A rehabilitation clinic fits walking aids to people who can stand and walk but tire on stairs and when rising from a chair. It wants a wearable aid: a close-fitting garment with a supporting brace on each leg. The clinic's fitter adjusts each set to one wearer and first checks it on a jointed 1,800 mm fitting mannequin. Wearers are out all day, away from a socket. They must be able to turn the help off, but never by accident under load. Calf and thigh girth change through the day.

The maker is a small assistive-device workshop. In house or nearby it has moulding, sewing, casting, machining, laminating, sheet-metal work, printing, heat treatment and coating.

| Need | Target or limit |
|---|---|
| Volume | 20 sets a year |
| Price to the clinic | about €4,500 a set |
| Wearer | up to 80 kg; 800 N on one foot |
| Knee axis / ankle axis above floor | 505 / 100 mm |
| Knee-to-ankle adjustment | 390 to 410 mm |
| Foot length; space between knees | 255 mm; 108 mm |
| Help at each knee | at least 8 N m at 90°; never over 15 N m |
| Knee travel; speed | straight to at least 105°; 350°/s |
| Ankle travel | at least 35° toes up, 25° down |
| Stumble against the ankle's limit | 20 N m |
| Duty | 60 deep knee bends a day for 5 years |
| Mass | at most 4.5 kg |
| Width over both legs (armchair) | at most 500 mm |
| Height of rigid parts | at most 950 mm above floor |
| Lift under each foot | at most 25 mm |
| Orthosis standard | ISO 22523, including trapped skin and fingers |

**Design reasoning**

**What the wearer's day asks**

The hard cases are:
- a deep bend at 15 N m
- a stumble of 20 N m at the ankle
- 800 N on one foot, also with its edge on a kerb

Five years of 60 deep bends a day make 110,000 load cycles.

**1. Store the wearer's own energy**

A motor giving 15 N m at 350°/s (6.1 rad/s) needs 92 W at each knee. Reducer, driver and a day's battery come on top, within 4.5 kg and €4,500. A spring needs no socket. It loads as the wearer sits and gives the energy back on rising, so I choose a passive knee and a free ankle.

**2. One brace outside each leg, standing on its own sole**

Uprights on both sides of the leg would put two 50 mm knee joints into the 108 mm between the knees and leave 8 mm. The brace therefore runs down the outside only. Hung from a belt, about 1.5 kg a leg would drag on the waist. Instead, each brace stands on a footplate, and body weight goes through the sole to the floor. The hip stays textile: 32 mm elastic bands run from the belt round the hip to the front of the thigh.

**3. Put the spring in the thigh, not at the knee**

A torsion spring for 15 N m over 120° needs about seven turns of 5.3 mm wire on a 50 mm coil. That adds some 38 mm beside the hinge, and it already gives 7.5 N m at 60°, in mid-swing. A compression spring fits lengthwise in a 27 x 1.5 mm tube along the thigh. A 2 mm HMPE cord joins it to a pulley at the knee.

The pulley is eccentric by 10 mm, so the lever arm grows from 25 to 44 mm. A round pulley with the mean arm of 34 mm would give only 314 N x 0.034 m = 10.7 N m at full bend.

- **Spring:** 2.9 mm wire, 23 mm outside, 22 active coils, 3.9 N/mm with G = 79 GPa (EN 13906-1's 81.5 would make it 4.0). It is fitted 12 mm short of free length and pulled 68 mm further.
- **Force:** 3.92 x 80 = 314 N at 120°. The nut has thread to move the preload 5 mm either way, and the parts are reckoned for the 334 N which that would give.
- **Limit:** 334 N x 44 mm = 14.7 N m, and a spring 3% stiffer makes 15.1. A 2 mm ring between the adjusting stud's head and the slider therefore stops the nut 4 mm below its middle setting: 3.92 x 84 = 329 N, or 14.5 N m at 120° and 14.8 once the stop pad has given its 2°. A stiffer spring gets a longer ring.
- **Room:** at the highest setting it is 77 mm long and 69.6 mm solid, so 7.4 mm remain. EN 13906-1 asks for 11 mm, and for half as much again under cyclic load, so 16.5 mm, lest coils touch and the torque climb: spring, tube, cord and housing have to grow by some 10 mm.
- **Fatigue:** over a full bend the shear stress is 510 ± 340 MPa. Unpeened, 340/345 + 510/1,270 = 1.39, which fails for unlimited life. Peened, 340/690 + 510/1,270 = 0.89. A spring works therefore shot-peens and presets it.
- **Cord:** 4 kN against 334 N, new and straight. Its life over the 12 mm sheave and 5 mm pin, walking included, must be tested to set a renewal date.

**4. A switch that can't let go under load**

A sliding bolt in the shank's head drives a tooth on the pulley. It meets the tooth only at 5° of bend, so with the leg straight it moves freely. Both flanks are undercut by 10°, so load draws the bolt in. When the help is off and the knee is bent, the pulley's rim bars the bolt. The load is 15 N m / 0.044 m = 341 N. Where the 5 mm stainless bolt leaves its guide, that is 341 N x 7 mm / 38 mm³ = 63 MPa, under a third of its yield.

**5. A knee hinge that the nut can't pinch**

The thigh head is a fork of two milled 6061 halves. Pulley, shank head and lid are 7075. The pivot nut clamps the fork on a 13.4 mm stainless sleeve; shank head and two washers take 13.0 mm, so 0.4 mm of float remains. Three polymer bushes run on the sleeve. The 60 mm acetal washers take sideways tilt. Polyurethane pads meet the stop pin at 0 and 120°, with metal stops 2° beyond. Travel to 120° keeps the stop clear of the 105° in daily use.

**6. Push where the leg can take it**

A spring that straightens the knee pushes on the backs of thigh and calf, so the cuffs lie there. At 229 mm above the knee, 15 N m makes 66 N fore and aft, or 70 N along the cuff's middle direction. At the first lightening window, 28 mm of the 2.5 mm plate remain: 3.8 N m / 29 mm³ = 130 MPa, about half of 6061-T6's yield. Two split collars carry the thigh cuff straight onto the tube, so the thigh's plastic housing stays out of the load path. The calf cuff, with 91 N, bears on the printed shank shell, which is to be tested. Hand-filled bladders at 0.1 bar and loop-faced straps follow the changing girth. But 0.1 bar is 75 mmHg, and skin capillaries close at about 32: the bulb needs a gauge, and the clinic has to settle an all-day pressure.

**7. An ankle that gives on a kerb**

The lower link is milled from flat bar and runs on two flanged bushes. An 8 mm pin in a curved slot, 15 mm from the axis, ends the travel: 20 / 0.015 = 1,330 N, or 67 MPa of bearing pressure on the 2.5 mm bracket.

With a rigid bracket, the sole could follow a kerb only by tilting the whole brace. A spring-steel strip, 44 x 2.5 mm, bends instead: 800 N x 48 mm = 38 N m, which is 830 MPa in its plain width. The hinge has to carry the same twist.

Tread, plate and insole add up to 20 mm. The plate is a closed, ribbed box that ends 105 mm ahead of the ankle; a foam toe bends in front of it.

**8. Fit to one wearer**

Six holes at 10 mm pitch in the shank tube give four positions for the lower link's two screws: 385, 395, 405 and 415 mm from knee to ankle.

**9. Making 20 sets a year**

- Housings, covers and footplates: PA12, powder-printed. Moulds for fourteen shapes would be spread over 20 to 40 pieces a year each, and the price rules them out. Printing also allows posts, ribs and screw wells without draft.
- Thigh cover, shank shells, ankle covers and latch fit either leg, which saves variants.
- Knee parts and lower link: milled from plate or bar in two set-ups, with outlines open to the cutter.
- Tubes: sawn from stock and drilled in a jig; the thigh tube's circlip groove is turned. Pins, sleeves, sliders and stop rings: turned.
- Cuffs and foot brackets: laser-cut, then rolled or bent, with no press tool. The brackets need hardening after bending, to yield above 830 MPa.
- Suit: twelve panels of 1 mm stretch knit, cut flat, shaped over a pad and sewn, with a zip at the back.
- Pads, tread and insole: cut from sheet.

**Bought in**

Screws, locknuts, dowels, circlips, polymer bushes, threaded inserts, rollers, valves, zip, webbing ring and hook tape are standard. There are no wires or fixed hoses. The two knee cords run inside the links, and a loose hand bulb fills the bladders.

**Order of assembly and service**

1. Press in the bushes, melt the inserts into the nylon, and bond the stop pads.
2. Pin the spliced cord into the pulley. Close pulley, bolt and detent in the shank head.
3. Lay this with sheave and cord into one thigh-head half, close the other half, and fit pivot and nut.
4. Fit the tube with its collars, then spring, the stud's stop ring, slider, circlip and adjusting nut.
5. Add shank tube, lower link at the wearer's length, and sole.
6. Screw the nut down until the slider meets the stop ring, and measure the torque at full bend. If it is over 14.5 N m, turn the nut back to that value, then take off nut, circlip and slider and fit a ring 1 mm longer for each turn begun. Measure the help on rising at 90°, and set the nut to keep 8 N m. Check the stops of knee and ankle; close the covers; add cuffs and pads.
7. Check the set on the fitting mannequin, then dress the wearer. Close foot, calf and thigh straps in that order, with the latch off, then inflate.

To renew a cord, take off the covers and the latch button, release the spring, take off the tube, take out the knee pivot, part the thigh head and open the shank head's lid. The stop pin runs through the shank head, so it can't come out of a closed fork. The circlip holds the slider if a cord parts. A new cord or spring shifts the preload, so measure the torque and set the stud's stop again.

**Check against the brief**

| Target | Verdict |
|---|---|
| 20 sets a year | met: no injection moulds or press tools, only simple forms for cloth and foam |
| €4,500 | not costed; passive drive, printed shells and shared left/right parts serve it |
| 800 N on one foot | direct path to the floor; kerb case, with 830 MPa in the bracket and 38 N m on the hinge, to be tested |
| Axes at 505 and 100 mm | met: 100 + 405 = 505 |
| 390 to 410 mm | met: 385 to 415 in 10 mm steps, so at most 5 mm off |
| 255 mm foot; 108 mm between knees | met: 270 mm sole; no inner upright |
| Help at 90°, at least 8 N m | not shown yet: 228 N x 40 mm = 9.1 at the middle setting, 8.3 at the lowest, before friction. A loss of 12% or 4% uses that up, so measure the help on rising and set the nut to keep 8 |
| Never over 15 N m | to be tested on each brace: 329 N x 44 mm = 14.5 with the 2 mm stop ring, and 14.8 with the stop pad pressed in. That leaves little for the spring's tolerance: 3% more stiffness, as with G = 81.5 GPa, makes 15.2. The ring's length is therefore set by measurement on each brace; a stiff spring then loses some of its upper range |
| Knee travel; 350°/s | met: 120°; speed to be tested |
| Ankle travel | met: 40° up, 30° down |
| 20 N m stumble | to be tested; only the 67 MPa of bearing pressure is worked out, not yet the bracket's screws in the printed plate |
| 110,000 deep bends | to be tested; depends on the peening, the coils' room and the cord |
| 4.5 kg | 3.7 kg estimated; metal cuffs and brackets may bring it near 4; to be weighed |
| 500 mm wide | met: about 445 |
| 950 mm high | braces met: 850, or 860 at the longest setting, and some 10 more with the longer spring. The belt's steel ring (1,160) and the zip's slider lie higher: the clinic has to say whether they count; if so, cloth fastenings must replace them |
| 25 mm lift | met: 20 |
| ISO 22523 | not met yet behind the knee, where a finger can be caught; the rest to be tested |

These weak spots stay open. At 20° of bend the help is 73 N x 26 mm = 1.9 N m, a small share of what a walking knee carries, so this is an aid and no guard against a buckling knee; the clinic has yet to confirm that this suits its wearers. Behind the knee, the space between shank and upper link closes to about 8 mm at full bend, by estimate, and could catch a finger. No set goes out until a padded gaiter keeps fingers out of this fold at every angle and leaves the latch button free; that, its drag on the knee and its wear have to be tested. Its cut and padding, which must fold into those 8 mm, and its fastening to shank and upper link have still to be worked out; the model doesn't have it yet. The bands' pull at the hip is unproven, and has to be measured on a wearer.

design.py (build123d, millimetres) builds the pieces and their assembly, and ends with product, the parts list, where each made piece names the folder of its shop programs. Its other words: bodies: what moves as one, the first standing still; joins: how the copies of a body hold; joints: a tree, each at 0 in the pose drawn; stops: copies that meet at the end of a range; couples: gears, screws, belts and cables; followers: pushed along until they touch; springs: their two ends; cables: drawn only; order: each copy with the way it comes from, and how far; show: about six seconds of the product at work; stands: false if it is held, hung or bolted down; mounted: what a wall, door or bench holds; slings: cloth or cord fast to two bodies; bends: pressed aside as the other moves; in_place: wound, tied or threaded where it sits; yearly: how many are made in a year; spec: the ratings, loads, sizes and flows of such a product. Part 1 of 3:

FILE: design.py
"""Walking-aid exoskeleton garment: a stretch suit with belt and hip bands, and two spring-assisted leg braces."""

import functools
import math
from bisect import bisect
from itertools import accumulate

from build123d import *


# ---- Stance. A brace's pieces are drawn from the side: X backward, Y up, Z outward, origin on the knee or ankle axis.
LEFT, RIGHT = 1, -1
SIDES = (LEFT, RIGHT)
FRONT, BACK = -1, 1
ANKLE_X, ANKLE_Z, HIP_Z = 159, 100, 845
SHANK = 405  # knee axis to ankle axis
LEAN, STRIDE = 2, 3
KNEE_BEND, TOES_UP, TOES_DOWN = 120, 40, 30  # the ankle's stop lies past the 35 degrees of a squat or a step down
KNEE_TORQUE, ANKLE_TORQUE, WEARER_NEWTONS = 15, 20, 800  # N m of help at full bend; N m of a stumble onto the ankle's stop; the wearer on one foot

# ---- Standard parts
CLEAR = {3: 3.4, 4: 4.5, 5: 5.5}
PITCH = {3: 0.5, 4: 0.7, 5: 0.8, 6: 1, 8: 1.25}
CAP_HEAD = {3: (5.5, 3, 2.5), 4: (7, 4, 3)}  # ISO 4762: diameter, height, key
BUTTON_HEAD = {4: (7.6, 2.2, 2.5), 5: (9.5, 2.75, 3)}  # ISO 7380
SUNK_HEAD = {4: (8.96, 2.48, 2.5)}  # ISO 10642
LOCKNUT = {6: (10, 5.2, 7), 8: (13, 6.8, 9.2)}  # ISO 7040: across flats, hexagon, height
WASHER = {6: (6.4, 12, 1.6), 8: (8.4, 16, 1.6)}  # ISO 7089: bore, outside, thickness
LARGE_WASHER = (6.4, 18, 1.6)  # ISO 7093 M6
CLIP_T, CLIP_BORE, CLIP_GAP, CLIP_LUG_D, CLIP_GROOVE_D, CLIP_GROOVE_W = 1.2, 20, 4, 4.4, 25.2, 1.3  # DIN 472 24 x 1.2
INSERT_LENGTH = {3: 6, 4: 6, 5: 8}
KNEE_BUSH_BORE, KNEE_BUSH_D, KNEE_BUSH_L = 14, 16, 3
BUSH_BORE, BUSH_D, BUSH_L, BUSH_FLANGE_D, BUSH_FLANGE_T = 12, 14, 6, 20, 1
LEAD_IN = 0.5
DOWEL_PRESS = 0.02  # a hole that holds an m6 dowel is reamed so much under size

# ---- Thigh head: the upper link and the knee's fork, in two halves
LINK_HALF_T, LINK_TOP, LINK_TOP_W, FORK_R = 9, 111, 36, 33
CHEEK_R, CHEEK_OUT = 31, 11.5
CHEEK_POCKET_R, CHEEK_POCKET_W, CHEEK_POCKET_FLOOR, CHEEK_POCKET_ANGLES, CHEEK_POCKET_SPAN = 20, 14, 8.2, (180, 300), 50  # between the covers' posts
TANG_W, TANG_HALF_T, TANG_TOP, TANG_ROOT_R = 21, 5, 146, 4.5
TANG_SCREWS = (124, 138)
HEAD_SCREWS, HEAD_SCREW_SEAT = ((14, 58), (8, 103)), 4.8
LINK_POCKET, LINK_RIM = (68, 95), 3.5
PULLEY_ROOM_R = 47.5
CORD_WAY, CORD_WAY_W, CORD_WAY_DEPTH = ((-8, 54), (-5.5, 150)), 5, 3.2
FAIRLEAD_R, CORD_MOUTH = 20, (-3, 150)  # from the upper tang screw on, the way's rear wall curves away: in a deep bend the cord leans on this round, clear of the tang's edge

# ---- Knee. The shank's head and its lid form a clevis, with the eccentric pulley between them. Each of the three runs on a bush of its own.
BAR_T, BAR_W = 11.7, 21.7  # slides in the 25 x 15 x 1.5 tube
CLEVIS_R, CLEVIS_T, PULLEY_T, PULLEY_FLOAT = 33, 12, 5, 0.3
CLEVIS_IN = (PULLEY_T + PULLEY_FLOAT) / 2
NECK_W, NECK_END, NECK_ROOT_R, NECK_RELIEF_W, PULLEY_END = 30, -84, 6, 7, -124
NECK_SCREWS = (-96, -116)
LID_END, LID_GAP, LID_SCREWS = -80, 0.2, ((9.5, -55), (9.5, -74))
PULLEY_R, ECCENTRIC = 36, 10
GUARD_R, GUARD_END, GUARD_NOSE_R, GUARD_GAP = 47, 68, 8, 1  # the pulley's rim shuts the covers' slot behind the knee, and bars the bolt while the knee is bent
WINDOW_R, WINDOW_W, WINDOW_ANGLES = 36, 9, (-58, 12)
CORD_D, GROOVE_W, GROOVE_R, GROOVE_CUTTER_D, GROOVE_END = 2, 3, 33, 40, -10  # the groove takes the cord's thicker splice
BLEND_R, BLEND_ANGLE = 12, 172  # the groove's floor curves in behind the anchor pin without an edge
ANCHOR_AT, ANCHOR_D, ANCHOR_PLAY, ANCHOR_ROOM_R = (-14, -17), 5, 0.03, 5  # the cord's lower eye goes round a pin that the clevis shuts in
SHEAVE_AT, SHEAVE_D, SHEAVE_ROOT_D, SHEAVE_W, SHEAVE_BORE = (-15.5, 54), 16, 12, 6, 4.05
SHEAVE_PIN_D, SHEAVE_ROOM_D = 4, 18
STOP_R, STOP_PIN_D, STOP_PIN_L, STOP_SLOT_W, STOP_PAD_D, STOP_PAD_T, GLUE_GAP = 24, 8, 22, 9, 12, 3, 0.1
STOP_OVERRUN = 2  # degrees that a pad gives before the pin meets the slot's metal end
STOP_ANGLE = KNEE_BEND / 2
PAD_ANGLE = STOP_ANGLE + 2 * math.degrees(math.asin((STOP_PIN_D + STOP_PAD_D) / 4 / STOP_R))
THRUST_BORE, THRUST_D, THRUST_T, THRUST_PIN_PLAY = 14.3, 60, 0.5, 0.5
KNEE_FLOAT = 0.4  # the nut clamps the cheeks on a sleeve, so 0.2 of this stays with the thickest washers and the shortest sleeve
CHEEK_IN = (CLEVIS_T + KNEE_FLOAT) / 2 + THRUST_T
KNEE_BORE = 10
KNEE_SLEEVE = dict(d=13.96, bore=KNEE_BORE, length=2 * CHEEK_IN)
KNEE_PIN = dict(head_d=16, head_h=5, d=9.99, shoulder=22.5, thread=8, length=34.5, key=5)  # 10 g6; its shoulder ends inside the cheek

# ---- Latch. Up, its bolt drives the pulley by a tooth; down, the pulley rests on the stop pin and the knee swings free, for stairs, sitting and dressing.
FREE_ANGLE = 5  # the bolt meets the tooth at this bend, so with the leg straight it carries nothing and can be moved
BOLT_W, BOLT_TIP, BOLT_END, BOLT_TRAVEL, BOLT_PLAY, BOLT_CORNER_R = 8, -41, -72, 7, 0.1, 2.2
HOOK_ANGLE, HOOK_ROOT, HOOK_END, HOOK_TIP_R = 10, -48, -51, 0.5  # bolt and tooth are undercut, so a loaded spring can't be let go
DETENT_Y, DETENT_BALL_D, DETENT_DEPTH, DETENT_NOTCH_R, DETENT_WAY_W, DETENT_SEAT_W = -64.5, 3, 0.7, 1.6, 3.2, 7  # a ball clicks into the bolt at both ends
DETENT_SPRING = dict(wire=0.4, outer=3, active_coils=6, free_length=8, fitted_length=6)  # 5 N
DETENT_X = DETENT_DEPTH - (BOLT_W + DETENT_BALL_D) / 2
DETENT_SEAT_X, DETENT_Z = DETENT_X - DETENT_BALL_D / 2 - DETENT_SPRING["fitted_length"], CLEVIS_IN - DETENT_WAY_W / 2
BUTTON_Y, BUTTON_L, BUTTON_W, BUTTON_TOP, BUTTON_EDGE_R, BUTTON_SEAT = -66, 17, 12, 20, 2, 9.7  # on the shank's outer face, under the knee
BUTTON_STEM_L, BUTTON_STEM_W, BUTTON_SLOT_W = 9, 5.6, 6.2

# ---- Spring unit. The preloaded spring works from the first bend of stance, and the lever arm grows from 25 to 44 as the cord winds on.
TUBE_D, TUBE_WALL, TUBE_LOW = 27, 1.5, 116
SEAT_D, SEAT_TOP, SEAT_BORE, SEAT_BORE_DEPTH, SEAT_SLOT_W = 23.8, 150, 14, 4.5, 10.1
# The spring is of EN 10270-1 DH wire with ground ends, shot-peened and preset; its free length is that after presetting
SPRING = dict(wire=2.9, outer=23, active_coils=22, free_length=161, fitted_length=149)  # 4 N/mm: 2 N m at 20 degrees, 5 at 60, 9 at 90 and 14 at 120
CORD_TRAVEL = 68  # wound on at full bend
ADJUST = 5  # the nut has thread to set the slider so much up or down, which is 20 N more or less of the 47 N of preload
SLIDER_D, SLIDER_L, SLIDER_BORE, SLIDER_NECK_D = 23.6, 5, 6.2, 12
SLIDER_RISE, TUBE_RIM = ADJUST + 1, 4  # a circlip holds the slider while the nut is started, and if the cord parts
SLIDER_Y = SEAT_TOP + SPRING["fitted_length"]
CLIP_Y = SLIDER_Y + SLIDER_L + SLIDER_RISE
TUBE_TOP = CLIP_Y + TUBE_RIM
NUT_Y = TUBE_TOP + ADJUST - 1  # on its washer, the locknut stands over the tube's rim at every setting
ADJUSTER_THREAD, ADJUSTER_THREAD_L, ADJUSTER_FLATS, ADJUSTER_FLATS_L = 6, 25, 4, 4  # a second spanner holds the stud by its flats
ADJUSTER_HEAD_D, ADJUSTER_HEAD_H, ADJUSTER_HEAD_CHAMFER, ADJUSTER_EYE_D, ADJUSTER_EYE_MOUTH, ADJUSTER_EYE_Z = 9, 12, 2, 4, 6, -5.5
ADJUSTER_Y = SLIDER_Y - ADJUST - 1
ADJUSTER_L = 43
ADJUSTER_STOP_D, ADJUSTER_STOP_L, ADJUSTER_STOP_PRESS = 12, 2, 0.05  # a ring on the stud's head meets the slider 4 below its middle setting, at 14.5 N m; a stiff spring gets a longer one
COLLAR_W, COLLAR_WALL, COLLAR_HEEL, COLLAR_EAR, COLLAR_CORNER_R = 10, 2.5, 9, 5, 2  # two split collars carry the thigh cuff on the tube
COLLAR_SLIT_X, COLLAR_SLIT_W = -5, 3

# ---- Thigh housing. An outline is (radius of the top, half width at the bottom, Y of the bottom).
WALL, COVER_WALL, PRINT_PLAY = 2.5, 2, 0.3  # the shell that carries the calf cuff has the thicker wall
THIGH_CROWN_Y, THIGH_CORNER_R, THIGH_IN, THIGH_EDGE_R = 295, 10, -17, 4
THIGH_OUTLINE = (50, 30, 105)
THIGH_SEAM_Z, THIGH_SEAM_SLOPE = 10, 2
THIGH_DOME = ((0, THIGH_OUTLINE), (7, (47, 27, 112)), (14, (40, 22, 134)), (20, (28, 14, 168)))  # by height over the seam
THIGH_ROOM = ((-0.5, (47.6, 27.6, 107.5)), (6, (45, 25, 114)), (12.5, (38.5, 20.5, 135)), (18, (27, 13, 168)))
THIGH_POSTS, THIGH_POST_Z = ((24, 165), (32, 290)), 4
POST_D, SCREW_WELL_D, RIB_T, LIP_T, LIP_H = 9.5, 6.2, 4, 1.5, 2.5
SIDE_PAD_SIZE, SIDE_PAD_Y, SIDE_PAD_CORNER_R = (60, 50, 10), 292, 16  # above the cuff

# ---- Knee and ankle covers: half sections, (radius, Z), from the seam to the axis
KNEE_R, KNEE_RIM = 50, 14
KNEE_OUTER = ((KNEE_R, 0), (KNEE_R, KNEE_RIM), (40, KNEE_RIM), (31, 20), (0, 20))
KNEE_OUTER_ROOM = ((48, 0), (48, 12), (39.5, 12), (30.5, 18), (0, 18))
KNEE_INNER = ((KNEE_R, 0), (KNEE_R, KNEE_RIM), (38, KNEE_RIM), (38, 17), (44, 17), (44, 26), (0, 26))
KNEE_INNER_ROOM = ((48, 0), (48, 12), (36, 12), (36, 19), (42, 19), (42, 24), (0, 24))
KNEE_SCREW_R, KNEE_SCREW_SEAT = 24, 15
FINGER_GAP = 25  # stays open in front of the neck when the knee snaps straight
KNEE_PAD_D, KNEE_PAD_T = 80, 4
ANKLE_R, ANKLE_RIM = 34, 13
ANKLE_OUTER = ((ANKLE_R, 0), (ANKLE_R, ANKLE_RIM), (27, ANKLE_RIM), (21, 19.5), (0, 19.5))
ANKLE_OUTER_ROOM = ((31.5, 0), (31.5, 10.5), (26, 10.5), (20, 17), (0, 17))
ANKLE_INNER = ((ANKLE_R, 0), (ANKLE_R, ANKLE_RIM + 1), (27, ANKLE_RIM + 1), (24, 16.5), (0, 16.5))
ANKLE_INNER_ROOM = ((31.5, 0), (31.5, 11.5), (26, 11.5), (23, 14), (0, 14))
ANKLE_POST_R, ANKLE_POST_ANGLES, ANKLE_POST_D, BRACKET_SLOT_ANGLE = 27.5, (40, 140), 9, 95
COVER_EDGE_R, COVER_SCREW_SEAT = 2.5, 6

# ---- Shank. The housing's rows are (Y, X from, X to, Z from, Z to).
SHANK_ROWS = ((-308, -21, 21, -14, 14), (-270, -23, 23, -15.5, 15.5), (-200, -27, 27, -17.5, 17.5), (-130, -31, 31, -19, 19), (-95, -31, 31, -19, 19), (-48, -30, 30, -18.5, 18.5))
SHANK_ENDS = (22, 34)
SHANK_POSTS, CALF_SEAT_Z, CALF_BOSS_W = ((20, -106), (18, -205)), -16.5, 14  # the cuff's seat is a flat, sunk into the inner shell
BOX_W, BOX_T, BOX_WALL, BOX_LOW = 25, 15, 1.5, -282
BOX_SHIFT = (BOX_T - BAR_T) / 2 - BOX_WALL  # the screws draw the outer wall onto the bars
LENGTH_HOLE_TOP, LENGTH_HOLE_PITCH, LENGTH_HOLES = -222, 10, 6
LINK_SCREWS, LOWER_LINK_TOP = (-242, -262), -232
LOWER_LINK_EDGE_R, EYE_R, EYE_ROOT_R = 3, 22, 6
FLUTE, FLUTE_W, FLUTE_DEPTH = (44, 128), 12, 4.5
EYE_HOLE_D, EYE_HOLES = 7, ((14, 4.5), (14, -4.5))  # they lighten the eye, under the thrust washer

# ---- Ankle and foot. The sole's pieces stand on the floor under the ankle: X outward, Y backward.
ANKLE_STOP_R, ANKLE_STOP_D, ANKLE_STOP_L, ANKLE_SLOT_W = 15, 8, 16, 8.4
ANKLE_THRUST_BORE, ANKLE_THRUST_D = 20.5, 42
ANKLE_BORE, SLEEVE_CHAMFER = 8, 0.3
ANKLE_SLEEVE = dict(d=11.96, bore=ANKLE_BORE, length=14)  # the pin and its nut clamp it to the bracket; the bushes run on it
ANKLE_STOP_ANGLE, ANKLE_SWING = 90 + (TOES_DOWN - TOES_UP) / 2, (TOES_DOWN + TOES_UP) / 2
BRACKET_T, BRACKET_W, BRACKET_BEND_R, BRACKET_FLANGE = 2.5, 2 * EYE_R, 10, 66  # a spring-steel stirrup: the sole rolls 17 degrees on a kerb (38 N m, 830 MPa), and springs back
FLANGE_CORNER_R, FLANGE_PAD_T, FLANGE_PAD_FROM = 8, 3, -24  # a foam pad fills the recess round the screws' heads
BRACKET_Z = ANKLE_SLEEVE["length"] / 2
BRACKET_SCREWS = ((-34, -13), (-34, 13), (-66, -13), (-66, 13))
ANKLE_PIN = dict(head_d=14, head_h=2.5, d=7.98, shoulder=14, thread=6, length=26, key=4)  # 8 f7; its shoulder ends inside the sleeve
LEG_X = 107
SOLE_L, HEEL_R, BALL_R, TOE_OUT = 270, 40, 48, 4
HEEL_AT = (LEG_X - ANKLE_X, 35)  # the heel is centred under the leg, and three quarters of the foot lie ahead of the ankle
TOE_BREAK, TOE_BREAK_R = -140, 4  # from the heel's centre: the stiff plate ends behind the ball, and the foam toe bends at push-off
TREAD_T, PLATE_TOP, INSOLE_T, PLATE_EDGE_R = 2, 17, 3, 3
FLANGE_TOP = PLATE_TOP - FLANGE_PAD_T
PLATE_SKIN, PLATE_FLOOR, PLATE_RIM, PLATE_RIB, PLATE_RIB_PITCH, PLATE_BOSS_D = 2.5, 1.5, 2, 1.5, 20, 13  # a closed box
POWDER_HOLE_D, POWDER_HOLES_Y = 7, (8, -130)  # at both ends of each channel, under the tread
FOOT_STRAP_W, FOOT_STRAP_TILT, FOOT_STRAP_RISE, FOOT_STRAP_R, FOOT_STRAP_AT = 30, 28, 73, 32, (-78, 10)
FOOT_STRAP_TAIL, FOOT_STRAP_SEWN = 9, 85  # strap and tongue lap over the whole instep; each is folded through its lug and box-stitched over so many degrees of its curve
LUG_X, LUG_T, LUG_R, LUG_RIM, LUG_BAR, LUG_SLOT_L, LUG_SLOT_W, LUG_FOLD_Y = 45.5, 1.5, 7, 3, 4, FOOT_STRAP_W + 2, 2.5, 22

# ---- Straps and cuffs, in plan: X outward from the brace, Y backward. A strap runs round circles (X, Y, radius).
# Straps and belt are webbing with a loop face, so a hook tape takes hold anywhere along them.
WEB_W, WEB_T, HOOK_T, HOOK_W = 38, 1.5, 1.5, 30
CUFF_T, CUFF_H, CUFF_SCREW_PITCH, CUFF_CORNER_R = 2.5, 70, 30, 6  # open arcs, in which a stouter leg still lies on the liner
VENT_W, VENT_H, VENT_PITCH, VENT_ROWS = 20, 21, 27, 36  # two rows of windows behind the bladder, where the cuff is bent least
CUFF_PAD_W, CUFF_PAD_H, CUFF_PAD_T, CUFF_PAD_HOLE = 22, 60, 4, 10  # it stands over the screws' heads
FILM_T, BLADDER_H, BLADDER_SEAM, BLADDER_T, LINER_T, LINER_H = 0.5, 68, 5, 6, 4, 46
VALVE_D, VALVE_FLANGE_D, VALVE_L, VALVE_STEM_D, VALVE_BORE, CUFF_BAR = 7, 11, 7, 4, 2, 0.1
VALVE_ANGLE = 44  # in the nook between cuff and housing, where a seat can't touch it and a hand can
THIGH_CUFF = dict(level=229, face=THIGH_IN - 0.5, r=80, y=8, screws_y=-19, ends=116, middle=70, bladder=40, vents=5,
                  strap_level=206, lap=70, hook=55, strap=((-93, -5, 63.6), (6, -15, 28.5), (6, 15, 28.5)))
CALF_CUFF = dict(level=-178, face=CALF_SEAT_Z, r=52, y=15.5, screws_y=0, ends=112, middle=68, bladder=37, vents=3,
                 strap_level=-155, lap=42, hook=42, strap=((-66, -1, 41.3), (-2, -12, 20.8), (-2, 12, 20.8)))

# ---- Suit. The figure's rows are (z, x from, x to, y front, y back, bust), for its left leg and its trunk.
CLOTH_T, BAND_T, FIGURE_FULLNESS, BUST_X, BUST_SPREAD = 1, 1.5, 2.3, 70, 48
FIGURE = ((100, 81, 133, -27, 27, 0), (130, 80, 135, -28, 28, 0), (165, 81, 137, -30, 30, 0), (195, 78, 141, -35, 35, 0), (250, 75, 142, -37, 41, 0),
          (310, 70, 142, -38, 49, 0), (355, 65, 142, -40, 51, 0), (425, 57, 145, -44, 50, 0), (470, 55, 143, -50, 46, 0), (505, 54, 142, -54, 46, 0),
          (585, 48, 142, -54, 52, 0), (670, 39, 144, -60, 64, 0), (737, 27, 149, -68, 70, 0), (800, 17, 152, -76, 76, 0), (860, 0, 153, -82, 88, 0),
          (900, -34, 155, -84, 100, 0), (945, -88, 157, -86, 110, 0), (1005, -144, 154, -90, 110, 0), (1040, -150, 150, -90, 104, 0), (1082, -144, 144, -88, 94, 0),
          (1120, -131, 131, -84, 83, 0), (1145, -121, 121, -80, 77, 0), (1185, -119, 119, -80, 76, 0), (1262, -131, 131, -86, 80, 5), (1305, -136, 136, -87, 84, 22),
          (1335, -140, 140, -85, 86, 24), (1400, -153, 153, -72, 86, 6), (1445, -162, 162, -57, 76, 0), (1470, -160, 160, -47, 67, 0), (1486, -145, 145, -42, 61, 0),
          (1508, -90, 90, -39, 57, 0), (1526, -58, 58, -39, 54, 0), (1555, -48, 48, -40, 52, 0), (1650, -47, 47, -40, 54, 0))
HEM_Z, CROTCH_Z, WAISTBAND_LOW, WAISTBAND_TOP, SHOULDER_Z = 195, 868, 1074, 1120, 1512
WAISTBAND_DIP, WAISTBAND_DIP_X = 12, 140  # in front, its lower seam curves down to the middle
GUSSET_EDGE = ((0, CROTCH_Z), (32, 892), (72, 960), (116, WAISTBAND_LOW))
NECK_X, NECKLINE_Z = 88, {FRONT: 1357, BACK: 1400}
ARMHOLE = ((131, 1340), (142, 1410), (147, SHOULDER_Z))
DART, DART_R, DART_H = ((96, 1306), (127, 1271)), 3, 0.45
SIDE_SEAM_Y, KNEE_SEAM_Z = 3, 507  # the side seams run in one line from shoulder to hem, so far behind the middle of trunk and leg
SEAM_ALLOWANCE, HEM_ALLOWANCE = 10, 20
SEAM, FIGURE_SECTIONS = 0.2, 80
ZIP_W = 8
BAND_W, BAND_AT_HIP = 32, (155, 0, 963)  # each band lies between two planes
BAND_SLOPES, BAND_REACH = {FRONT: (1.25, 0.3), BACK: (-1.35, 0.3)}, {FRONT: 300, BACK: 218}  # rise with x and with y
BAND_SPAN = {FRONT: (710, 1040), BACK: (900, 1220)}
BAND_TAPE_FROM, BAND_TAPE_T = 150, 1  # a loop tape faces each front band's lower end, from so far below the hip
BELT_Z, BELT_RUN = 1160, ((51, -1, 72), (0, -100, 179), (-51, -1, 72), (0, 100, 180))
RING_AT, RING_ANGLE, RING_WIRE, RING_SPAN = (73, -73), 17, 3, 12
BELT_TAIL_ANGLE, BELT_TAB, BELT_TAB_H, BELT_TURNBACK = -33, (-56, -37), 24, 30

# ---- Mannequin: rows as for the figure. It bends at knees and ankles.
HEAD_ROWS = ((1556, -36, 36, -90, 0), (1604, -55, 55, -92, 46), (1650, -66, 66, -94, 72), (1708, -73, 73, -94, 92), (1800, -72, 72, -90, 92))
NOSE_ROWS = ((1628, -17, 17, -108, -72), (1655, -14, 14, -104, -72), (1712, -10, 10, -92, -72))
EAR_ROWS = ((1650, 58, 70, -8, 14), (1680, 62, 77, -10, 20), (1706, 62, 78, -10, 20))
WRIST_Z, SHOULDER_X = 1005, 149
ARM_ROWS = ((WRIST_Z, 172, 212, -50, -2), (1060, 163, 216, -46, 12), (1130, 150, 220, -38, 34), (1200, 148, 217, -28, 40), (1256, 143, 214, -30, 46),
            (1340, 141, 208, -40, 48), (1400, 132, 203, -42, 50), (1484, 112, 196, -40, 48))
PALM_ROWS = ((905, 196, 224, -66, 10), (935, 186, 224, -68, 10), (970, 175, 216, -60, 2), (WRIST_Z, 172, 212, -50, -2))
FINGER, FINGER_Y = ((211, 930, 9.5), (213, 895, 9), (197, 868, 8), (170, 861, 6.5)), (-55, -37, -19, -1)
THUMB, THUMB_Y = ((197, 972, 10), (184, 942, 11), (178, 912, 9), (177, 884, 7.5)), -44
FOOT_ROWS = ((-146, -65, -9, 20, 36), (-120, -70, -6, 20, 46), (-98, -73, -7, 20, 60), (-72, -76, -12, 20, 75), (-45, -79, -19, 20, 92), (-15, -81, -23, 20, 102), (22, -81, -24, 20, 94), (64, -77, -28, 20, 74))
TRUNK_LOW, ANKLE_BALL_R, TOE_SPLIT = 950, 30, (-41, -112)
DUMMY_WALL, KNEE_BARREL_R, KNEE_NOTCH, KNEE_HOLLOW = 3, 14, 62, 130


# ======== Frames

SIDE_VIEW = Plane.YZ.location
UPRIGHT = Rot(-90, 0, 0)  # stands a round piece along a brace
FLIP = Rot(0, 180, 0)
STANDING = Plane((0, 0, 0), x_dir=(0, 0, 1), z_dir=(0, 1, 0))  # rows along z
ALONG_Y = Plane((0, 0, 0), x_dir=(0, 1, 0), z_dir=(0, 0, 1))  # rows along y
STEP = (HIP_Z - ANKLE_Z) * math.tan(math.radians(STRIDE))


def turned(side):
    return Location() if side == LEFT else FLIP


def sole(side):
    return Pos(side * ANKLE_X, side * STEP, 0)


def footbed(side):
    """At the heel's centre, with Y along the sole."""
    return Pos(side * HEEL_AT[0], HEEL_AT[1], 0) * Rot(0, 0, side * TOE_OUT)


def ankle(side):
    return sole(side) * Pos(0, 0, ANKLE_Z) * Rot(0, side * LEAN, 0) * SIDE_VIEW


def knee(side):
    return ankle(side) * Rot(0, 0, side * STRIDE) * Pos(0, SHANK, 0)


def outward(side):
    """The knee's frame for pieces that serve both legs, turned about."""
    return knee(side) * turned(side)


def plan(side, level):
    return knee(side) * SIDE_VIEW.inverse() * Pos(0, 0, level) * turned(side)


def polar(r, angle, about=(0, 0)):
    return (about[0] + r * math.cos(math.radians(angle)), about[1] + r * math.sin(math.radians(angle)))


def paired(points):
    return [(way * x, y) for x, y in points for way in (-1, 1)]


# ======== Outlines that run round circles

def tangent(a, b):
    """From circle a to circle b, each (x, y, r) and passed anticlockwise if r is positive: the heading of the line that touches both."""
    dx, dy = b[0] - a[0], b[1] - a[1]
    return math.degrees(math.atan2(dy, dx) - math.asin((b[2] - a[2]) / math.hypot(dx, dy)))


def touch(circle, heading, aside=0):
    return polar(circle[2] + aside, heading - 90, circle)


def course(circles, aside=0):
    """The straights (two points) and arcs (three) of a line round the circles, moved to its right by aside."""
    headings = [tangent(a, b) for a, b in zip(circles, circles[1:])]
    legs = []
    for k, heading in enumerate(headings):
        here = circles[k]
        if k:
            way = math.copysign(1, here[2])
            turn = way * (way * (heading - headings[k - 1]) % 360)
            legs.append([touch(here, heading - turn * part, aside) for part in (1, 0.5, 0)])
        legs.append([touch(here, heading, aside), touch(circles[k + 1], heading, aside)])
    return legs


def region(legs):
    return Face(Wire([Edge.make_line(*leg) if len(leg) == 2 else Edge.make_three_point_arc(*leg) for leg in legs]))


def wrapped(circles):
    """The face inside a belt round the circles."""
    return region(course([*circles, *circles[:2]])[1:])


def ribbon(circles, thickness):
    """The edge-on view of a strip whose middle runs round the circles."""
    left, right = course(circles, -thickness / 2), course(circles, thickness / 2)
    return region([*right, [right[-1][-1], left[-1][-1]], *(leg[::-1] for leg in left[::-1]), [left[0][0], right[0][0]]])


def curved(r, thickness, start, end, about=(0, 0)):
    """The edge-on view of a strip that lies on radius r, outside it."""
    inner, outer = ([polar(radius, angle, about) for angle in (start, (start + end) / 2, end)] for radius in (r, r + thickness))
    return region([outer, [outer[2], inner[2]], inner[::-1], [inner[0], outer[0]]])


# ======== Lofted bodies

def arch(x, y0, y1, z0, z1, bust, mid, side, n):
    """Half of the outline across X at x, on that side of mid. n: 2 is an ellipse, 3 is full."""
    y, half, high = (y0 + y1) / 2, (y1 - y0) / 2, (z1 if side > 0 else z0) - mid
    fine = []
    for k in range(201):
        turn = k * math.pi / 200
        across = y + half * math.copysign(abs(math.cos(turn)) ** (2 / n), math.cos(turn))
        rise = math.sin(turn) ** (2 / n) if 0 < k < 200 else 0
        swell = bust * sum(math.exp(-((across - at) / BUST_SPREAD) ** 2) for at in (-BUST_X, BUST_X)) if side == FRONT else 0
        fine.append(Vector(x, across, mid + (high - swell) * rise))
    run = [0, *accumulate((b - a).length for a, b in zip(fine, fine[1:]))]
    spots = [(bisect(run, s := run[-1] * k / 14) - 1, s) for k in range(1, 14)]
    points = [fine[0], *(fine[i] + (fine[i + 1] - fine[i]) * ((s - run[i]) / (run[i + 1] - run[i])) for i, s in spots), fine[-1]]
    ways = [Vector(0, 0, way * side * run[-1] / 14) for way in (1, -1)]
    return Edge.make_spline(points, ways, parameters=list(range(15)), scale=False)


def closed(*edges):
    """One curve closed by its chord, or two side by side joined at their ends."""
    first, last = edges[0], edges[-1]
    if len(edges) == 1:
        return Wire([first, Edge.make_line(first @ 1, first @ 0)])
    return Wire([first, Edge.make_line(first @ 1, last @ 1), last, Edge.make_line(last @ 0, first @ 0)])


def even(rows, count):
    """Rows at even steps, on curves that pass through the given ones and never overshoot them."""
    steps = [math.hypot(b[0] - a[0], max(abs(v - u) for u, v in zip(a[1:5], b[1:5]))) for a, b in zip(rows, rows[1:])]
    rates = [[(v - u) / h for u, v in zip(a, b)] for a, b, h in zip(rows, rows[1:], steps)]
    slopes = [rates[0], *([2 * p * q / (p + q) if p * q > 0 else 0 for p, q in zip(a, b)] for a, b in zip(rates, rates[1:])), rates[-1]]
    out = []
    for i in range(count):
        s, k = i * sum(steps) / (count - 1), 0
        while k < len(steps) - 1 and s > steps[k]:
            s, k = s - steps[k], k + 1
        t, h = s / steps[k], steps[k]
        out.append([(1 + 2 * t) * (1 - t) ** 2 * a + t * (1 - t) ** 2 * h * p + t * t * (3 - 2 * t) * b + t * t * (t - 1) * h * q
                    for a, b, p, q in zip(rows[k], rows[k + 1], slopes[k], slopes[k + 1])])
    return out


def grown(rows, by):
    """The rows of a surface that lies so much further out."""
    near = [(rows[max(k - 1, 0)], rows[min(k + 1, len(rows) - 1)]) for k in range(len(rows))]
    return [(r[0], *(r[i] + by * math.hypot(1, (b[i] - a[i]) / (b[0] - a[0])) * (-1) ** i for i in range(1, 5)), *r[5:]) for r, (a, b) in zip(rows, near)]


def dome(end, beside, depth):
    """Rows that round off the stretch from the end row toward the one beside it."""
    rows = []
    for f in (0.12, 0.2, 0.3, 0.4, 0.5, 0.6, 0.7, 0.8, 0.87, 0.93, 0.97, 0.99, 1):
        part = depth * (1 - math.sqrt(1 - f * f)) / abs(beside[0] - end[0])
        x, y0, y1, z0, z1 = (a + (b - a) * part for a, b in zip(end, beside))
        y, z = (y0 + y1) / 2, (z0 + z1) / 2
        rows.append((x, y + (y0 - y) * f, y + (y1 - y) * f, z + (z0 - z) * f, z + (z1 - z) * f))
    return rows


@functools.cache
def body(rows, ends=(0, 0), wall=0, side=0, n=2.3, count=24):
    """A smooth solid along X through rows, with domes so deep at its ends. wall: the room inside it. side: only that half; a room then reaches past the seam."""
    rows = grown(rows, -wall)
    first, last = (rows[0][0] + wall, *rows[0][1:]), (rows[-1][0] - wall, *rows[-1][1:])
    rows = [*(dome(first, rows[1], ends[0] - wall) if ends[0] else [first]), *rows[1:-1], *(dome(last, rows[-2], ends[1] - wall)[::-1] if ends[1] else [last])]
    halves = [[arch(*r, 0, (r[3] + r[4]) / 2 - 0.4 * side * bool(wall), way, n) for way in ((side,) if side else (1, -1))] for r in even(rows, count)]
    return Solid.make_loft([closed(*h) if side else Wire(h) for h in halves])


def stride_shift(z, leg):
    """How far back that leg's middle stands at a height."""
    return leg * STEP * max(HIP_Z - z, 0) / (HIP_Z - ANKLE_Z)


@functools.cache
def figure(low, high, leg=0, out=-CLOTH_T):
    """The body from under low to over high, with that leg's stride; its surface lies so far outside the suit."""
    rows = grown(even(FIGURE, FIGURE_SECTIONS), out)
    heights, sections = [r[0] for r in rows], []
    for z, x0, x1, front, back, bust in rows[max(bisect(heights, low) - 2, 0):bisect(heights, high) + 2]:
        y = stride_shift(z, leg)
        sections.append(STANDING * Wire([arch(z, x0, x1, front + y, back + y, bust, y, face, FIGURE_FULLNESS) for face in (BACK, FRONT)]))
    return Solid.make_loft(sections)


# ======== Standard parts

def key_socket(key, top, depth):
    with BuildPart() as socket:
        with BuildSketch(Plane.XY.offset(top)):
            RegularPolygon(key / 2, 6, major_radius=False)
        extrude(amount=-depth)
    return socket.part


def spun(points):
    """The solid that a half section of (radius, z) points sweeps about Z."""
    with BuildPart() as solid:
        with BuildSketch(Plane.XZ):
            with BuildLine():
                Polyline(*points, close=True)
            make_face()
        revolve(axis=Axis.Z)
    return solid.part


def make_cap_screw(d, length):
    head, high, key = CAP_HEAD[d]
    with BuildPart() as screw:
        add(spun([(0, -length), (0.38 * d, -length), (d / 2, 0.12 * d - length), (d / 2, 0), (head / 2, 0), (head / 2, 0.9 * high), (0.45 * head, high), (0, high)]))
        add(key_socket(key, high, 0.55 * high), mode=Mode.SUBTRACT)
    return screw.part


def make_button_screw(d, length):
    head, high, key = BUTTON_HEAD[d]
    with BuildPart() as screw:
        with BuildSketch(Plane.XZ):
            with BuildLine():
                Polyline((0.2 * head, high), (0, high), (0, -length), (0.38 * d, -length), (d / 2, 0.12 * d - length), (d / 2, 0), (head / 2, 0), (head / 2, 0.15 * high))
                RadiusArc((0.2 * head, high), (head / 2, 0.15 * high), 0.6 * head)
            make_face()
        revolve(axis=Axis.Z)
        add(key_socket(key, high, 0.6 * high), mode=Mode.SUBTRACT)
    return screw.part


def make_sunk_screw(d, length):
    head, high, key = SUNK_HEAD[d]
    with BuildPart() as screw:
        add(spun([(0, -length), (0.4 * d, -length), (d / 2, 0.1 * d - length), (d / 2, -high), (head / 2, 0), (0, 0)]))
        add(key_socket(key, 0, 0.7 * high), mode=Mode.SUBTRACT)
    return screw.part


def make_nut(d, flats, hexagon, high=0):
    with BuildPart() as nut:
        with BuildSketch():
            RegularPolygon(flats / 2, 6, major_radius=False)
        extrude(amount=hexagon)
        add(spun([(0, 0), (flats / 2, 0), (0.6 * flats, 0.08 * flats), (0.6 * flats, hexagon - 0.08 * flats), (flats / 2, hexagon), (0, hexagon)]), mode=Mode.INTERSECT)
        if high:
            add(spun([(0, hexagon), (0.47 * flats, hexagon), (0.4 * flats, high), (0, high)]))
        Hole(d / 2)
    return nut.part


def make_ring(bore, outside, high, low=0):
    with BuildPart() as ring:
        with BuildSketch(Plane.XY.offset(low)):
            Circle(outside / 2)
            Circle(bore / 2, mode=Mode.SUBTRACT)
        extrude(amount=high - low)
    return ring.part


def make_insert(d):
    return make_ring(d, d + 1, 0, -INSERT_LENGTH[d])


def make_dowel(d, length):
    with BuildPart() as dowel:
        Cylinder(d / 2, length, align=(Align.CENTER, Align.CENTER, Align.MIN))
        chamfer(dowel.edges().filter_by(GeomType.CIRCLE), d / 10)
    return dowel.part


def make_roller(d, length):
    with BuildPart() as roller:
        Cylinder(d / 2, length)
        fillet(roller.edges().filter_by(GeomType.CIRCLE), 0.2)
    return roller.part


def make_ball(d):
    with BuildPart() as ball:
        Sphere(d / 2)
    return ball.part


def make_knee_bush(length):
    return make_ring(KNEE_BUSH_BORE, KNEE_BUSH_D, length / 2, -length / 2)


def make_ankle_bush():
    with BuildPart() as bush:
        add(make_ring(BUSH_BORE, BUSH_FLANGE_D, BUSH_FLANGE_T))
        add(make_ring(BUSH_BORE, BUSH_D, 0, BUSH_FLANGE_T - BUSH_L))
    return bush.part


def make_tube_clip():
    lug_r = (TUBE_D - 2 * TUBE_WALL - CLIP_LUG_D) / 2
    lug_x = (CLIP_GAP + CLIP_LUG_D) / 2 + 0.1
    with BuildPart() as clip:
        with BuildSketch():
            Circle(CLIP_GROOVE_D / 2)
            Circle(CLIP_BORE / 2, mode=Mode.SUBTRACT)
            Rectangle(CLIP_GAP, CLIP_GROOVE_D, align=(Align.CENTER, Align.MIN), mode=Mode.SUBTRACT)
            with Locations(paired([(lug_x, math.sqrt(lug_r ** 2 - lug_x ** 2))])):
                Circle(CLIP_LUG_D / 2)
                Circle(1, mode=Mode.SUBTRACT)
        extrude(amount=CLIP_T)
    return clip.part


def make_valve():
    """Its flange lies inside the bladder, under z = 0; the stem takes 4 mm hose."""
    with BuildPart() as valve:
        add(spun([(0, -1), (VALVE_FLANGE_D / 2, -1), (VALVE_FLANGE_D / 2, 0), (VALVE_D / 2, 0), (VALVE_D / 2, VALVE_L), (VALVE_STEM_D / 2, VALVE_L),
                  (VALVE_STEM_D / 2, VALVE_L + 2), (VALVE_STEM_D / 2 + 0.4, VALVE_L + 2), (VALVE_STEM_D / 2 - 0.3, VALVE_L + 5), (0, VALVE_L + 5)]))
        Hole(VALVE_BORE / 2)
    return valve.part


# ======== Knee

def link_half_width(y):
    lean = math.radians(tangent((0, 0, FORK_R), (LINK_TOP_W / 2, LINK_TOP, 0)) - 90)
    return LINK_TOP_W / 2 + (LINK_TOP - y) * math.tan(lean)


def link_outline():
    return region([*course([(-LINK_TOP_W / 2, LINK_TOP, 0), (0, 0, FORK_R), (LINK_TOP_W / 2, LINK_TOP, 0)]), [(LINK_TOP_W / 2, LINK_TOP), (-LINK_TOP_W / 2, LINK_TOP)]])


def head_outline():
    with BuildSketch() as outline:
        add(link_outline())
        with Locations((0, LINK_TOP)):
            Rectangle(TANG_W, TANG_TOP - LINK_TOP, align=(Align.CENTER, Align.MIN))
        fillet([v for v in outline.vertices() if abs(v.Y - LINK_TOP) < 0.1 and abs(v.X) < TANG_W / 2 + 0.1], TANG_ROOT_R)
        chamfer(outline.vertices().group_by(Axis.Y)[-1], 2 * LEAD_IN)
    return outline.sketch


def link_pocket():
    low, top = LINK_POCKET
    with BuildSketch() as pocket:
        Polygon(*[(way * (link_half_width(y) - LINK_RIM), y) for way, y in ((1, low), (1, top), (-1, top), (-1, low))], align=None)
        fillet(pocket.vertices(), TANG_ROOT_R)
    return pocket.sketch


def cord_way():
    low, top, mouth = ((*at, CORD_WAY_W / 2) for at in (*CORD_WAY, CORD_MOUTH))
    heading = tangent(low, top)
    beside_screw = polar(TANG_SCREWS[-1] - low[1], heading, touch(low, heading))
    fairlead = (*polar(FAIRLEAD_R, heading - 90, beside_screw), -FAIRLEAD_R)
    with BuildSketch() as way:
        add(wrapped([(*SHEAVE_AT, SHEAVE_ROOM_D / 2), (0.7 * SHEAVE_AT[0], 0.7 * SHEAVE_AT[1], SHEAVE_ROOM_D / 2)]))
        add(wrapped([low, fairlead, mouth, top]))
    return way.sketch


KNEE_SCREWS = [polar(KNEE_SCREW_R, angle) for angle in (0, 120, 240)]
STOP_AT = polar(STOP_R, STOP_ANGLE)
PADS_AT = [polar(STOP_R, way * PAD_ANGLE) for way in (1, -1)]


def head_pins(tapped):
    """The holes for knee pin, stop pin and sheave pin. The two dowels are tight in the tapped half, and the plain half slips over them."""
    under = DOWEL_PRESS if tapped else 0
    return ((0, 0), KNEE_BORE), (STOP_AT, STOP_PIN_D - under), (SHEAVE_AT, SHEAVE_PIN_D - under)


def cheek_pockets():
    return [arc_slot(CHEEK_POCKET_R, CHEEK_POCKET_W, angle - CHEEK_POCKET_SPAN / 2, angle + CHEEK_POCKET_SPAN / 2) for angle in CHEEK_POCKET_ANGLES]


def make_thigh_head(tapped):
    """One half, with its split face at Z = 0. The tapped half is the other's mirror image."""
    with BuildPart() as head:
        extrude(head_outline(), LINK_HALF_T)
        Cylinder(CHEEK_R, CHEEK_OUT, align=(Align.CENTER, Align.CENTER, Align.MIN))
        with BuildSketch(Plane.XY.offset(TANG_HALF_T)):
            with Locations((0, LINK_TOP)):
                Rectangle(2 * LINK_TOP_W, TANG_TOP, align=(Align.CENTER, Align.MIN))
        extrude(amount=LINK_HALF_T, mode=Mode.SUBTRACT)
        with BuildSketch():
            Circle(PULLEY_ROOM_R)
            add(link_pocket())
        extrude(amount=CHEEK_IN, mode=Mode.SUBTRACT)
        extrude(cord_way(), CORD_WAY_DEPTH, mode=Mode.SUBTRACT)
        with BuildSketch(Plane.XY.offset(CHEEK_POCKET_FLOOR)):
            add(cheek_pockets())
        extrude(amount=CHEEK_OUT, mode=Mode.SUBTRACT)
        with BuildSketch():
            for at, d in head_pins(tapped):
                with Locations(at):
                    Circle(d / 2)
            with Locations(KNEE_SCREWS):
                Circle(3 / 2)
            with Locations([(0, y) for y in TANG_SCREWS]):
                Circle(CLEAR[4] / 2)
            with Locations(*HEAD_SCREWS):
                Circle((4 if tapped else CLEAR[4]) / 2)
        extrude(amount=CHEEK_OUT, mode=Mode.SUBTRACT)
        with Locations((0, 0, CHEEK_OUT)):
            CounterSinkHole(KNEE_BORE / 2, KNEE_BORE / 2 + LEAD_IN, counter_sink_angle=90)
        if tapped:
            mirror(about=Plane.XY, mode=Mode.REPLACE)
        else:
            with Locations([(*at, LINK_HALF_T) for at in HEAD_SCREWS]):
                CounterBoreHole(CLEAR[4] / 2, 4, LINK_HALF_T - HEAD_SCREW_SEAT)
    return head.part


def hook_flank(y, turn=0):
    """A point on the bolt's undercut flank. The pulley's tooth has the same flank, turned on by the free angle."""
    x = BOLT_W / 2 + (y - BOLT_TIP) * math.tan(math.radians(HOOK_ANGLE))
    return polar(math.hypot(x, y), math.degrees(math.atan2(y, x)) + turn)


def corner(sketch, near):
    return sketch.vertices().sort_by_distance((*near, 0))[0]

def pulley_outline():
    hub, nose = (ECCENTRIC, 0, PULLEY_R), polar(GUARD_R, GUARD_END)
    flank = course([(*nose, 0), hub])[0]
    with BuildSketch() as outline:
        add(region([[(0, -GUARD_R), (GUARD_R, 0), nose], flank, [flank[1], (0, -GUARD_R)]]))
        Polygon(hook_flank(NECK_END, FREE_ANGLE), hook_flank(0, FREE_ANGLE), (-GUARD_R, 0), (-GUARD_R, NECK_END), align=None, mode=Mode.SUBTRACT)
        with Locations(hub[:2]):
            Circle(PULLEY_R)
        fillet(corner(outline, nose), GUARD_NOSE_R)
        fillet(corner(outline, hook_flank(-PULLEY_R, FREE_ANGLE)), BOLT_CORNER_R)
        fillet(corner(outline, hook_flank(-GUARD_R, FREE_ANGLE)), HOOK_TIP_R)
    return outline.sketch


def clevis_outline(end):
    with BuildSketch() as outline:
        Circle(CLEVIS_R)
        Rectangle(NECK_W, -end, align=(Align.CENTER, Align.MAX))
        fillet([v for v in outline.vertices() if end + 1 < v.Y < -1], NECK_ROOT_R)
    return outline.sketch


def pulley_head_outline():
    with BuildSketch() as outline:
        add(clevis_outline(NECK_END))
        Rectangle(BAR_W, -PULLEY_END, align=(Align.CENTER, Align.MAX))
        chamfer(outline.vertices().group_by(Axis.Y)[0], 2 * LEAD_IN)
        with Locations(paired([(BAR_W / 2 + NECK_RELIEF_W / 2, NECK_END - NECK_RELIEF_W / 2)])):
            SlotCenterToCenter(NECK_RELIEF_W, NECK_RELIEF_W, mode=Mode.SUBTRACT)
    return outline.sketch


def arc_slot(r, width, start, end):
    with BuildSketch() as slot:
        with BuildLine(mode=Mode.PRIVATE) as track:
            CenterArc((0, 0), r, start, end - start)
        SlotArc(track.edge(), width)
    return slot.sketch


def stop_slot():
    """The stop pin's way through clevis and pulley. Its ends are the knee's hard stops."""
    reach = STOP_ANGLE + STOP_OVERRUN + math.degrees((STOP_PIN_D - STOP_SLOT_W) / 2 / STOP_R)
    return arc_slot(STOP_R, STOP_SLOT_W, -reach, reach)


def pulley_window():
    return arc_slot(WINDOW_R, WINDOW_W, *WINDOW_ANGLES)


def groove_run(aside):
    """From the run-out round the pulley and the blend to the back of the anchor pin, so far off the groove's floor."""
    hub, blend = (ECCENTRIC, 0), polar(GROOVE_R - BLEND_R, BLEND_ANGLE, (ECCENTRIC, 0))
    heading = tangent((*blend, BLEND_R), (*ANCHOR_AT, -ANCHOR_ROOM_R))
    rim = [polar(GROOVE_R + aside, angle, hub) for angle in (GROOVE_END, 90, BLEND_ANGLE)]
    bend = [rim[2], *(polar(BLEND_R + aside, angle, blend) for angle in ((BLEND_ANGLE + heading % 360 - 90) / 2, heading - 90))]
    return [rim, bend, [bend[2], polar(aside - ANCHOR_ROOM_R, heading - 90, ANCHOR_AT)]]


def make_pulley():
    floor, cutter = groove_run(0), groove_run(GROOVE_CUTTER_D / 2)
    with BuildPart() as pulley:
        with BuildSketch():
            add(pulley_outline())
            add([stop_slot(), pulley_window()], mode=Mode.SUBTRACT)
        extrude(amount=PULLEY_T / 2, both=True)
        with BuildSketch(Plane.XY.offset(PULLEY_T / 2)):
            with Locations(PADS_AT[0]):
                Circle((STOP_PAD_D + GLUE_GAP) / 2)
        extrude(amount=-STOP_PAD_T, mode=Mode.SUBTRACT)
        with BuildSketch():
            add(region([*cutter, [cutter[-1][-1], floor[-1][-1]], *(leg[::-1] for leg in floor[::-1]), [floor[0][0], cutter[0][0]]]))
            with Locations(cutter[0][0], cutter[-1][-1]):
                Circle(GROOVE_CUTTER_D / 2)
        extrude(amount=GROOVE_W / 2, both=True, mode=Mode.SUBTRACT)
        with Locations((0, 0, PULLEY_T / 2)):
            CounterSinkHole(KNEE_BUSH_D / 2, KNEE_BUSH_D / 2 + SLEEVE_CHAMFER, counter_sink_angle=90)  # 16 H7 for the bush
        with Locations(ANCHOR_AT):
            Hole((ANCHOR_D + ANCHOR_PLAY) / 2)
    return pulley.part


def button_way(length, width):
    """What a part of the button sweeps. Both cheeks have the stem's slot, so one head serves either leg; its ends stop the bolt."""
    with BuildSketch() as way:
        with Locations((0, BUTTON_Y - BOLT_TRAVEL / 2)):
            SlotOverall(length + BOLT_TRAVEL, width, rotation=90)
    return way.sketch


def bolt_way():
    with BuildSketch() as way:
        with Locations((0, -CLEVIS_R)):
            RectangleRounded(BOLT_W + BOLT_PLAY, -CLEVIS_R - LID_END, BOLT_CORNER_R, align=(Align.CENTER, Align.MAX))
    return way.sketch


def detent_way():
    """It ends in a cross slot, whose flat side seats the spring."""
    bar = DETENT_SEAT_X + DETENT_WAY_W / 2
    with BuildSketch() as way:
        with Locations((bar, DETENT_Y)):
            SlotOverall(DETENT_SEAT_W, DETENT_WAY_W, rotation=90)
            Rectangle(-bar, DETENT_WAY_W, align=(Align.MIN, Align.CENTER))
        with Locations((0, DETENT_Y)):
            Circle(DETENT_WAY_W / 2)
    return way.sketch


def make_pulley_head():
    with BuildPart() as head:
        with BuildSketch():
            add(pulley_head_outline())
            add([stop_slot(), button_way(BUTTON_STEM_L, BUTTON_SLOT_W)], mode=Mode.SUBTRACT)
        extrude(amount=CLEVIS_T / 2, both=True)
        with BuildSketch(Plane.XY.offset(BAR_T / 2), Plane.XY.offset(-CLEVIS_T / 2)):
            with Locations((0, NECK_END)):
                Rectangle(2 * NECK_W, -PULLEY_END, align=(Align.CENTER, Align.MAX))
        extrude(amount=(CLEVIS_T - BAR_T) / 2, mode=Mode.SUBTRACT)
        with BuildSketch(Plane.XY.offset(CLEVIS_IN)):  # the lid's seat
            Rectangle(4 * CLEVIS_R, -2 * LID_END)
        extrude(amount=CLEVIS_T, mode=Mode.SUBTRACT)
        with BuildSketch(Plane.XY.offset(-CLEVIS_IN)):
            Circle(GUARD_R + GUARD_GAP)
            add(bolt_way())
        extrude(amount=2 * CLEVIS_IN, mode=Mode.SUBTRACT)
        extrude(Plane.XY.offset(CLEVIS_IN) * detent_way(), DETENT_WAY_W, dir=(0, 0, -1), mode=Mode.SUBTRACT)
        with Locations(FLIP * Pos(0, 0, CLEVIS_T / 2)):
            CounterSinkHole(KNEE_BUSH_D / 2, KNEE_BUSH_D / 2 + SLEEVE_CHAMFER, counter_sink_angle=90)  # 16 H7 for the bush
        with Locations(paired(LID_SCREWS)):
            Hole(4 / 2)
        with Locations([(0, y) for y in NECK_SCREWS]):
            Hole(5 / 2)
    return head.part


def make_pulley_lid():
    with BuildPart() as lid:
        with BuildSketch(Plane.XY.offset(CLEVIS_IN)):
            add(clevis_outline(LID_END + LID_GAP))
            add([stop_slot(), button_way(BUTTON_STEM_L, BUTTON_SLOT_W)], mode=Mode.SUBTRACT)
            with Locations(PADS_AT):
                Circle((STOP_PAD_D + GLUE_GAP) / 2, mode=Mode.SUBTRACT)
        extrude(amount=CLEVIS_T / 2 - CLEVIS_IN)
        with Locations((0, 0, CLEVIS_T / 2)):
            CounterSinkHole(KNEE_BUSH_D / 2, KNEE_BUSH_D / 2 + SLEEVE_CHAMFER, counter_sink_angle=90)  # 16 H7 for the bush
        with Locations([(*at, CLEVIS_T / 2) for at in paired(LID_SCREWS)]):
            CounterSinkHole(CLEAR[4] / 2, SUNK_HEAD[4][0] / 2, counter_sink_angle=90)
    return lid.part


def bolt_outline():
    half = BOLT_W / 2
    with BuildSketch() as outline:
        Polygon((-half, BOLT_TIP), (-half, BOLT_END), (half, BOLT_END), (half, HOOK_END), hook_flank(HOOK_ROOT), (half, BOLT_TIP), align=None)
        fillet([*outline.vertices().group_by(Axis.Y)[0], corner(outline, hook_flank(HOOK_ROOT))], BOLT_CORNER_R)
        fillet(outline.vertices().group_by(Axis.Y)[-1], HOOK_TIP_R)
        with Locations([(DETENT_DEPTH - DETENT_NOTCH_R - half, DETENT_Y + way) for way in (0, BOLT_TRAVEL)]):
            Circle(DETENT_NOTCH_R, mode=Mode.SUBTRACT)
    return outline.sketch


def make_latch_bolt():
    with BuildPart() as bolt:
        extrude(bolt_outline(), PULLEY_T / 2, both=True)
        with Locations((0, BUTTON_Y)):
            Hole(3 / 2)
    return bolt.part


def make_latch_button():
    """Its stem stands on the bolt."""
    with BuildPart() as button:
        with BuildSketch(Plane.XY.offset(CLEVIS_T / 2 + PRINT_PLAY)):
            SlotOverall(BUTTON_L, BUTTON_W, rotation=90)
        extrude(amount=BUTTON_TOP - CLEVIS_T / 2 - PRINT_PLAY)
        fillet(button.edges().group_by(Axis.Z)[-1], BUTTON_EDGE_R)
        with BuildSketch(Plane.XY.offset(PULLEY_T / 2)):
            SlotOverall(BUTTON_STEM_L, BUTTON_STEM_W, rotation=90)
        extrude(amount=CLEVIS_T / 2)
        with Locations((0, 0, BUTTON_TOP)):
            CounterBoreHole(CLEAR[3] / 2, SCREW_WELL_D / 2, BUTTON_TOP - BUTTON_SEAT)
    return button.part


def make_sleeve(d, bore, length):
    with BuildPart() as sleeve:
        Cylinder(d / 2, length)
        chamfer(sleeve.edges().filter_by(GeomType.CIRCLE), SLEEVE_CHAMFER)
        Hole(bore / 2)  # H7
    return sleeve.part


def make_stop_pad():
    with BuildPart() as pad:
        Cylinder(STOP_PAD_D / 2, STOP_PAD_T, align=(Align.CENTER, Align.CENTER, Align.MIN))
    return pad.part


def thrust_disc(bore, outside, thickness, key):
    """A wide washer that takes a hinge's sideways tilt off its bushes. The stop pin passes its key hole, and keeps it from turning."""
    with BuildPart() as washer:
        with BuildSketch():
            Circle(outside / 2)
            Circle(bore / 2, mode=Mode.SUBTRACT)
            add(key, mode=Mode.SUBTRACT)
        extrude(amount=thickness / 2, both=True)
    return washer.part


def make_thrust_washer():
    with BuildSketch() as key:
        with Locations(STOP_AT):
            Circle((STOP_PIN_D + THRUST_PIN_PLAY) / 2)
    return thrust_disc(THRUST_BORE, THRUST_D, THRUST_T, key.sketch)


def make_sheave():
    with BuildPart() as sheave:
        with BuildSketch(Plane.XZ):
            Rectangle(SHEAVE_D / 2, SHEAVE_W, align=(Align.MIN, Align.CENTER))
            with Locations((SHEAVE_ROOT_D / 2 + GROOVE_W, 0)):
                SlotOverall(2 * GROOVE_W, GROOVE_W, mode=Mode.SUBTRACT)
        revolve(axis=Axis.Z)
        Hole(SHEAVE_BORE / 2)
    return sheave.part


def thread_relief(d):
    """Diameter and width of the groove in which a thread runs out."""
    return d - 1.5 * PITCH[d], 2


def make_pivot_pin(head_d, head_h, d, shoulder, thread, length, key):
    """A shoulder pin: the head stands on z = 0."""
    relief_d, relief_w = thread_relief(thread)
    with BuildPart() as pin:
        add(spun([(0, head_h), (head_d / 2 - LEAD_IN, head_h), (head_d / 2, head_h - LEAD_IN), (head_d / 2, 0), (d / 2, 0),
                  (d / 2, 0.3 - shoulder), (d / 2 - 0.3, -shoulder), (relief_d / 2, -shoulder), (relief_d / 2, -shoulder - relief_w), (thread / 2, -shoulder - relief_w),
                  (thread / 2, 0.8 - length), (thread / 2 - 0.8, -length), (0, -length)]))
        add(drilled(key, head_h, key), mode=Mode.SUBTRACT)
        add(key_socket(key, head_h, key - 1), mode=Mode.SUBTRACT)
    return pin.part


def drilled(d, top, depth):
    """A blind hole with the drill's point."""
    return spun([(0, top), (d / 2, top), (d / 2, top - depth), (0, top - depth - d / 2 / math.tan(math.radians(59)))])


def cover_shell(section, room):
    with BuildPart() as shell:
        with BuildSketch(Plane.XZ) as half:
            Polygon((0, 0), *section, align=None)
            fillet([v for v in half.vertices() if any(math.dist((v.X, v.Y), section[k]) < 0.01 for k in (1, -2))], COVER_EDGE_R)
            Polygon((0, 0), *room, align=None, mode=Mode.SUBTRACT)
        revolve(axis=Axis.Z)
    return shell.part


def make_knee_cover(side, inner):
    section, room = (KNEE_INNER, KNEE_INNER_ROOM) if inner else (KNEE_OUTER, KNEE_OUTER_ROOM)
    with BuildPart() as cover:
        add(cover_shell(section, room))
        with BuildSketch(Plane.XY.offset(CHEEK_OUT)):
            with Locations(KNEE_SCREWS):
                Circle(POST_D / 2)
        extrude(amount=room[-1][1] + 1 - CHEEK_OUT)
        add(make_ring(2 * (CHEEK_R + PRINT_PLAY), 2 * (CHEEK_R + PRINT_PLAY + LIP_T), room[-1][1] + (1 if inner else -0.5), LINK_HALF_T + PRINT_PLAY))  # pilots on the cheek
        with Locations([(*at, section[-1][1]) for at in KNEE_SCREWS]):
            CounterBoreHole(CLEAR[3] / 2, SCREW_WELL_D / 2, section[-1][1] - KNEE_SCREW_SEAT)
        with BuildSketch():
            add(link_outline())
            offset(amount=PRINT_PLAY, kind=Kind.INTERSECTION)
        extrude(amount=LINK_HALF_T + PRINT_PLAY, mode=Mode.SUBTRACT)
        ahead = math.degrees(math.asin((NECK_W / 2 + FINGER_GAP) / KNEE_R))
        extrude(curved(PULLEY_R, KNEE_R, -90 - ahead, 90), CLEVIS_T / 2 + 2 * PRINT_PLAY, dir=(0, 0, 1), mode=Mode.SUBTRACT)  # it has no rear end for the neck to shear against
        if (side == LEFT) == inner:
            mirror(about=Plane.XY, mode=Mode.REPLACE)
    return cover.part


def make_knee_pad():
    with BuildPart() as pad:
        with BuildSketch():
            Circle(KNEE_PAD_D / 2)
            with Locations(KNEE_SCREWS):
                Circle(SCREW_WELL_D / 2, mode=Mode.SUBTRACT)
        extrude(amount=KNEE_PAD_T / 2, both=True)
    return pad.part


# ======== Spring unit. Its round pieces stand along Z, with their screws on the -Y side.

def make_thigh_tube():
    with BuildPart() as tube:
        add(make_ring(TUBE_D - 2 * TUBE_WALL, TUBE_D, TUBE_TOP - TUBE_LOW))
        with BuildSketch(Plane.XY.offset(CLIP_Y - TUBE_LOW)):
            Circle(CLIP_GROOVE_D / 2)
        extrude(amount=CLIP_GROOVE_W, mode=Mode.SUBTRACT)
        with BuildSketch(Plane.XZ):
            with Locations([(0, y - TUBE_LOW) for y in TANG_SCREWS]):
                Circle(CLEAR[4] / 2)
        extrude(amount=TUBE_D, mode=Mode.SUBTRACT)
    return tube.part
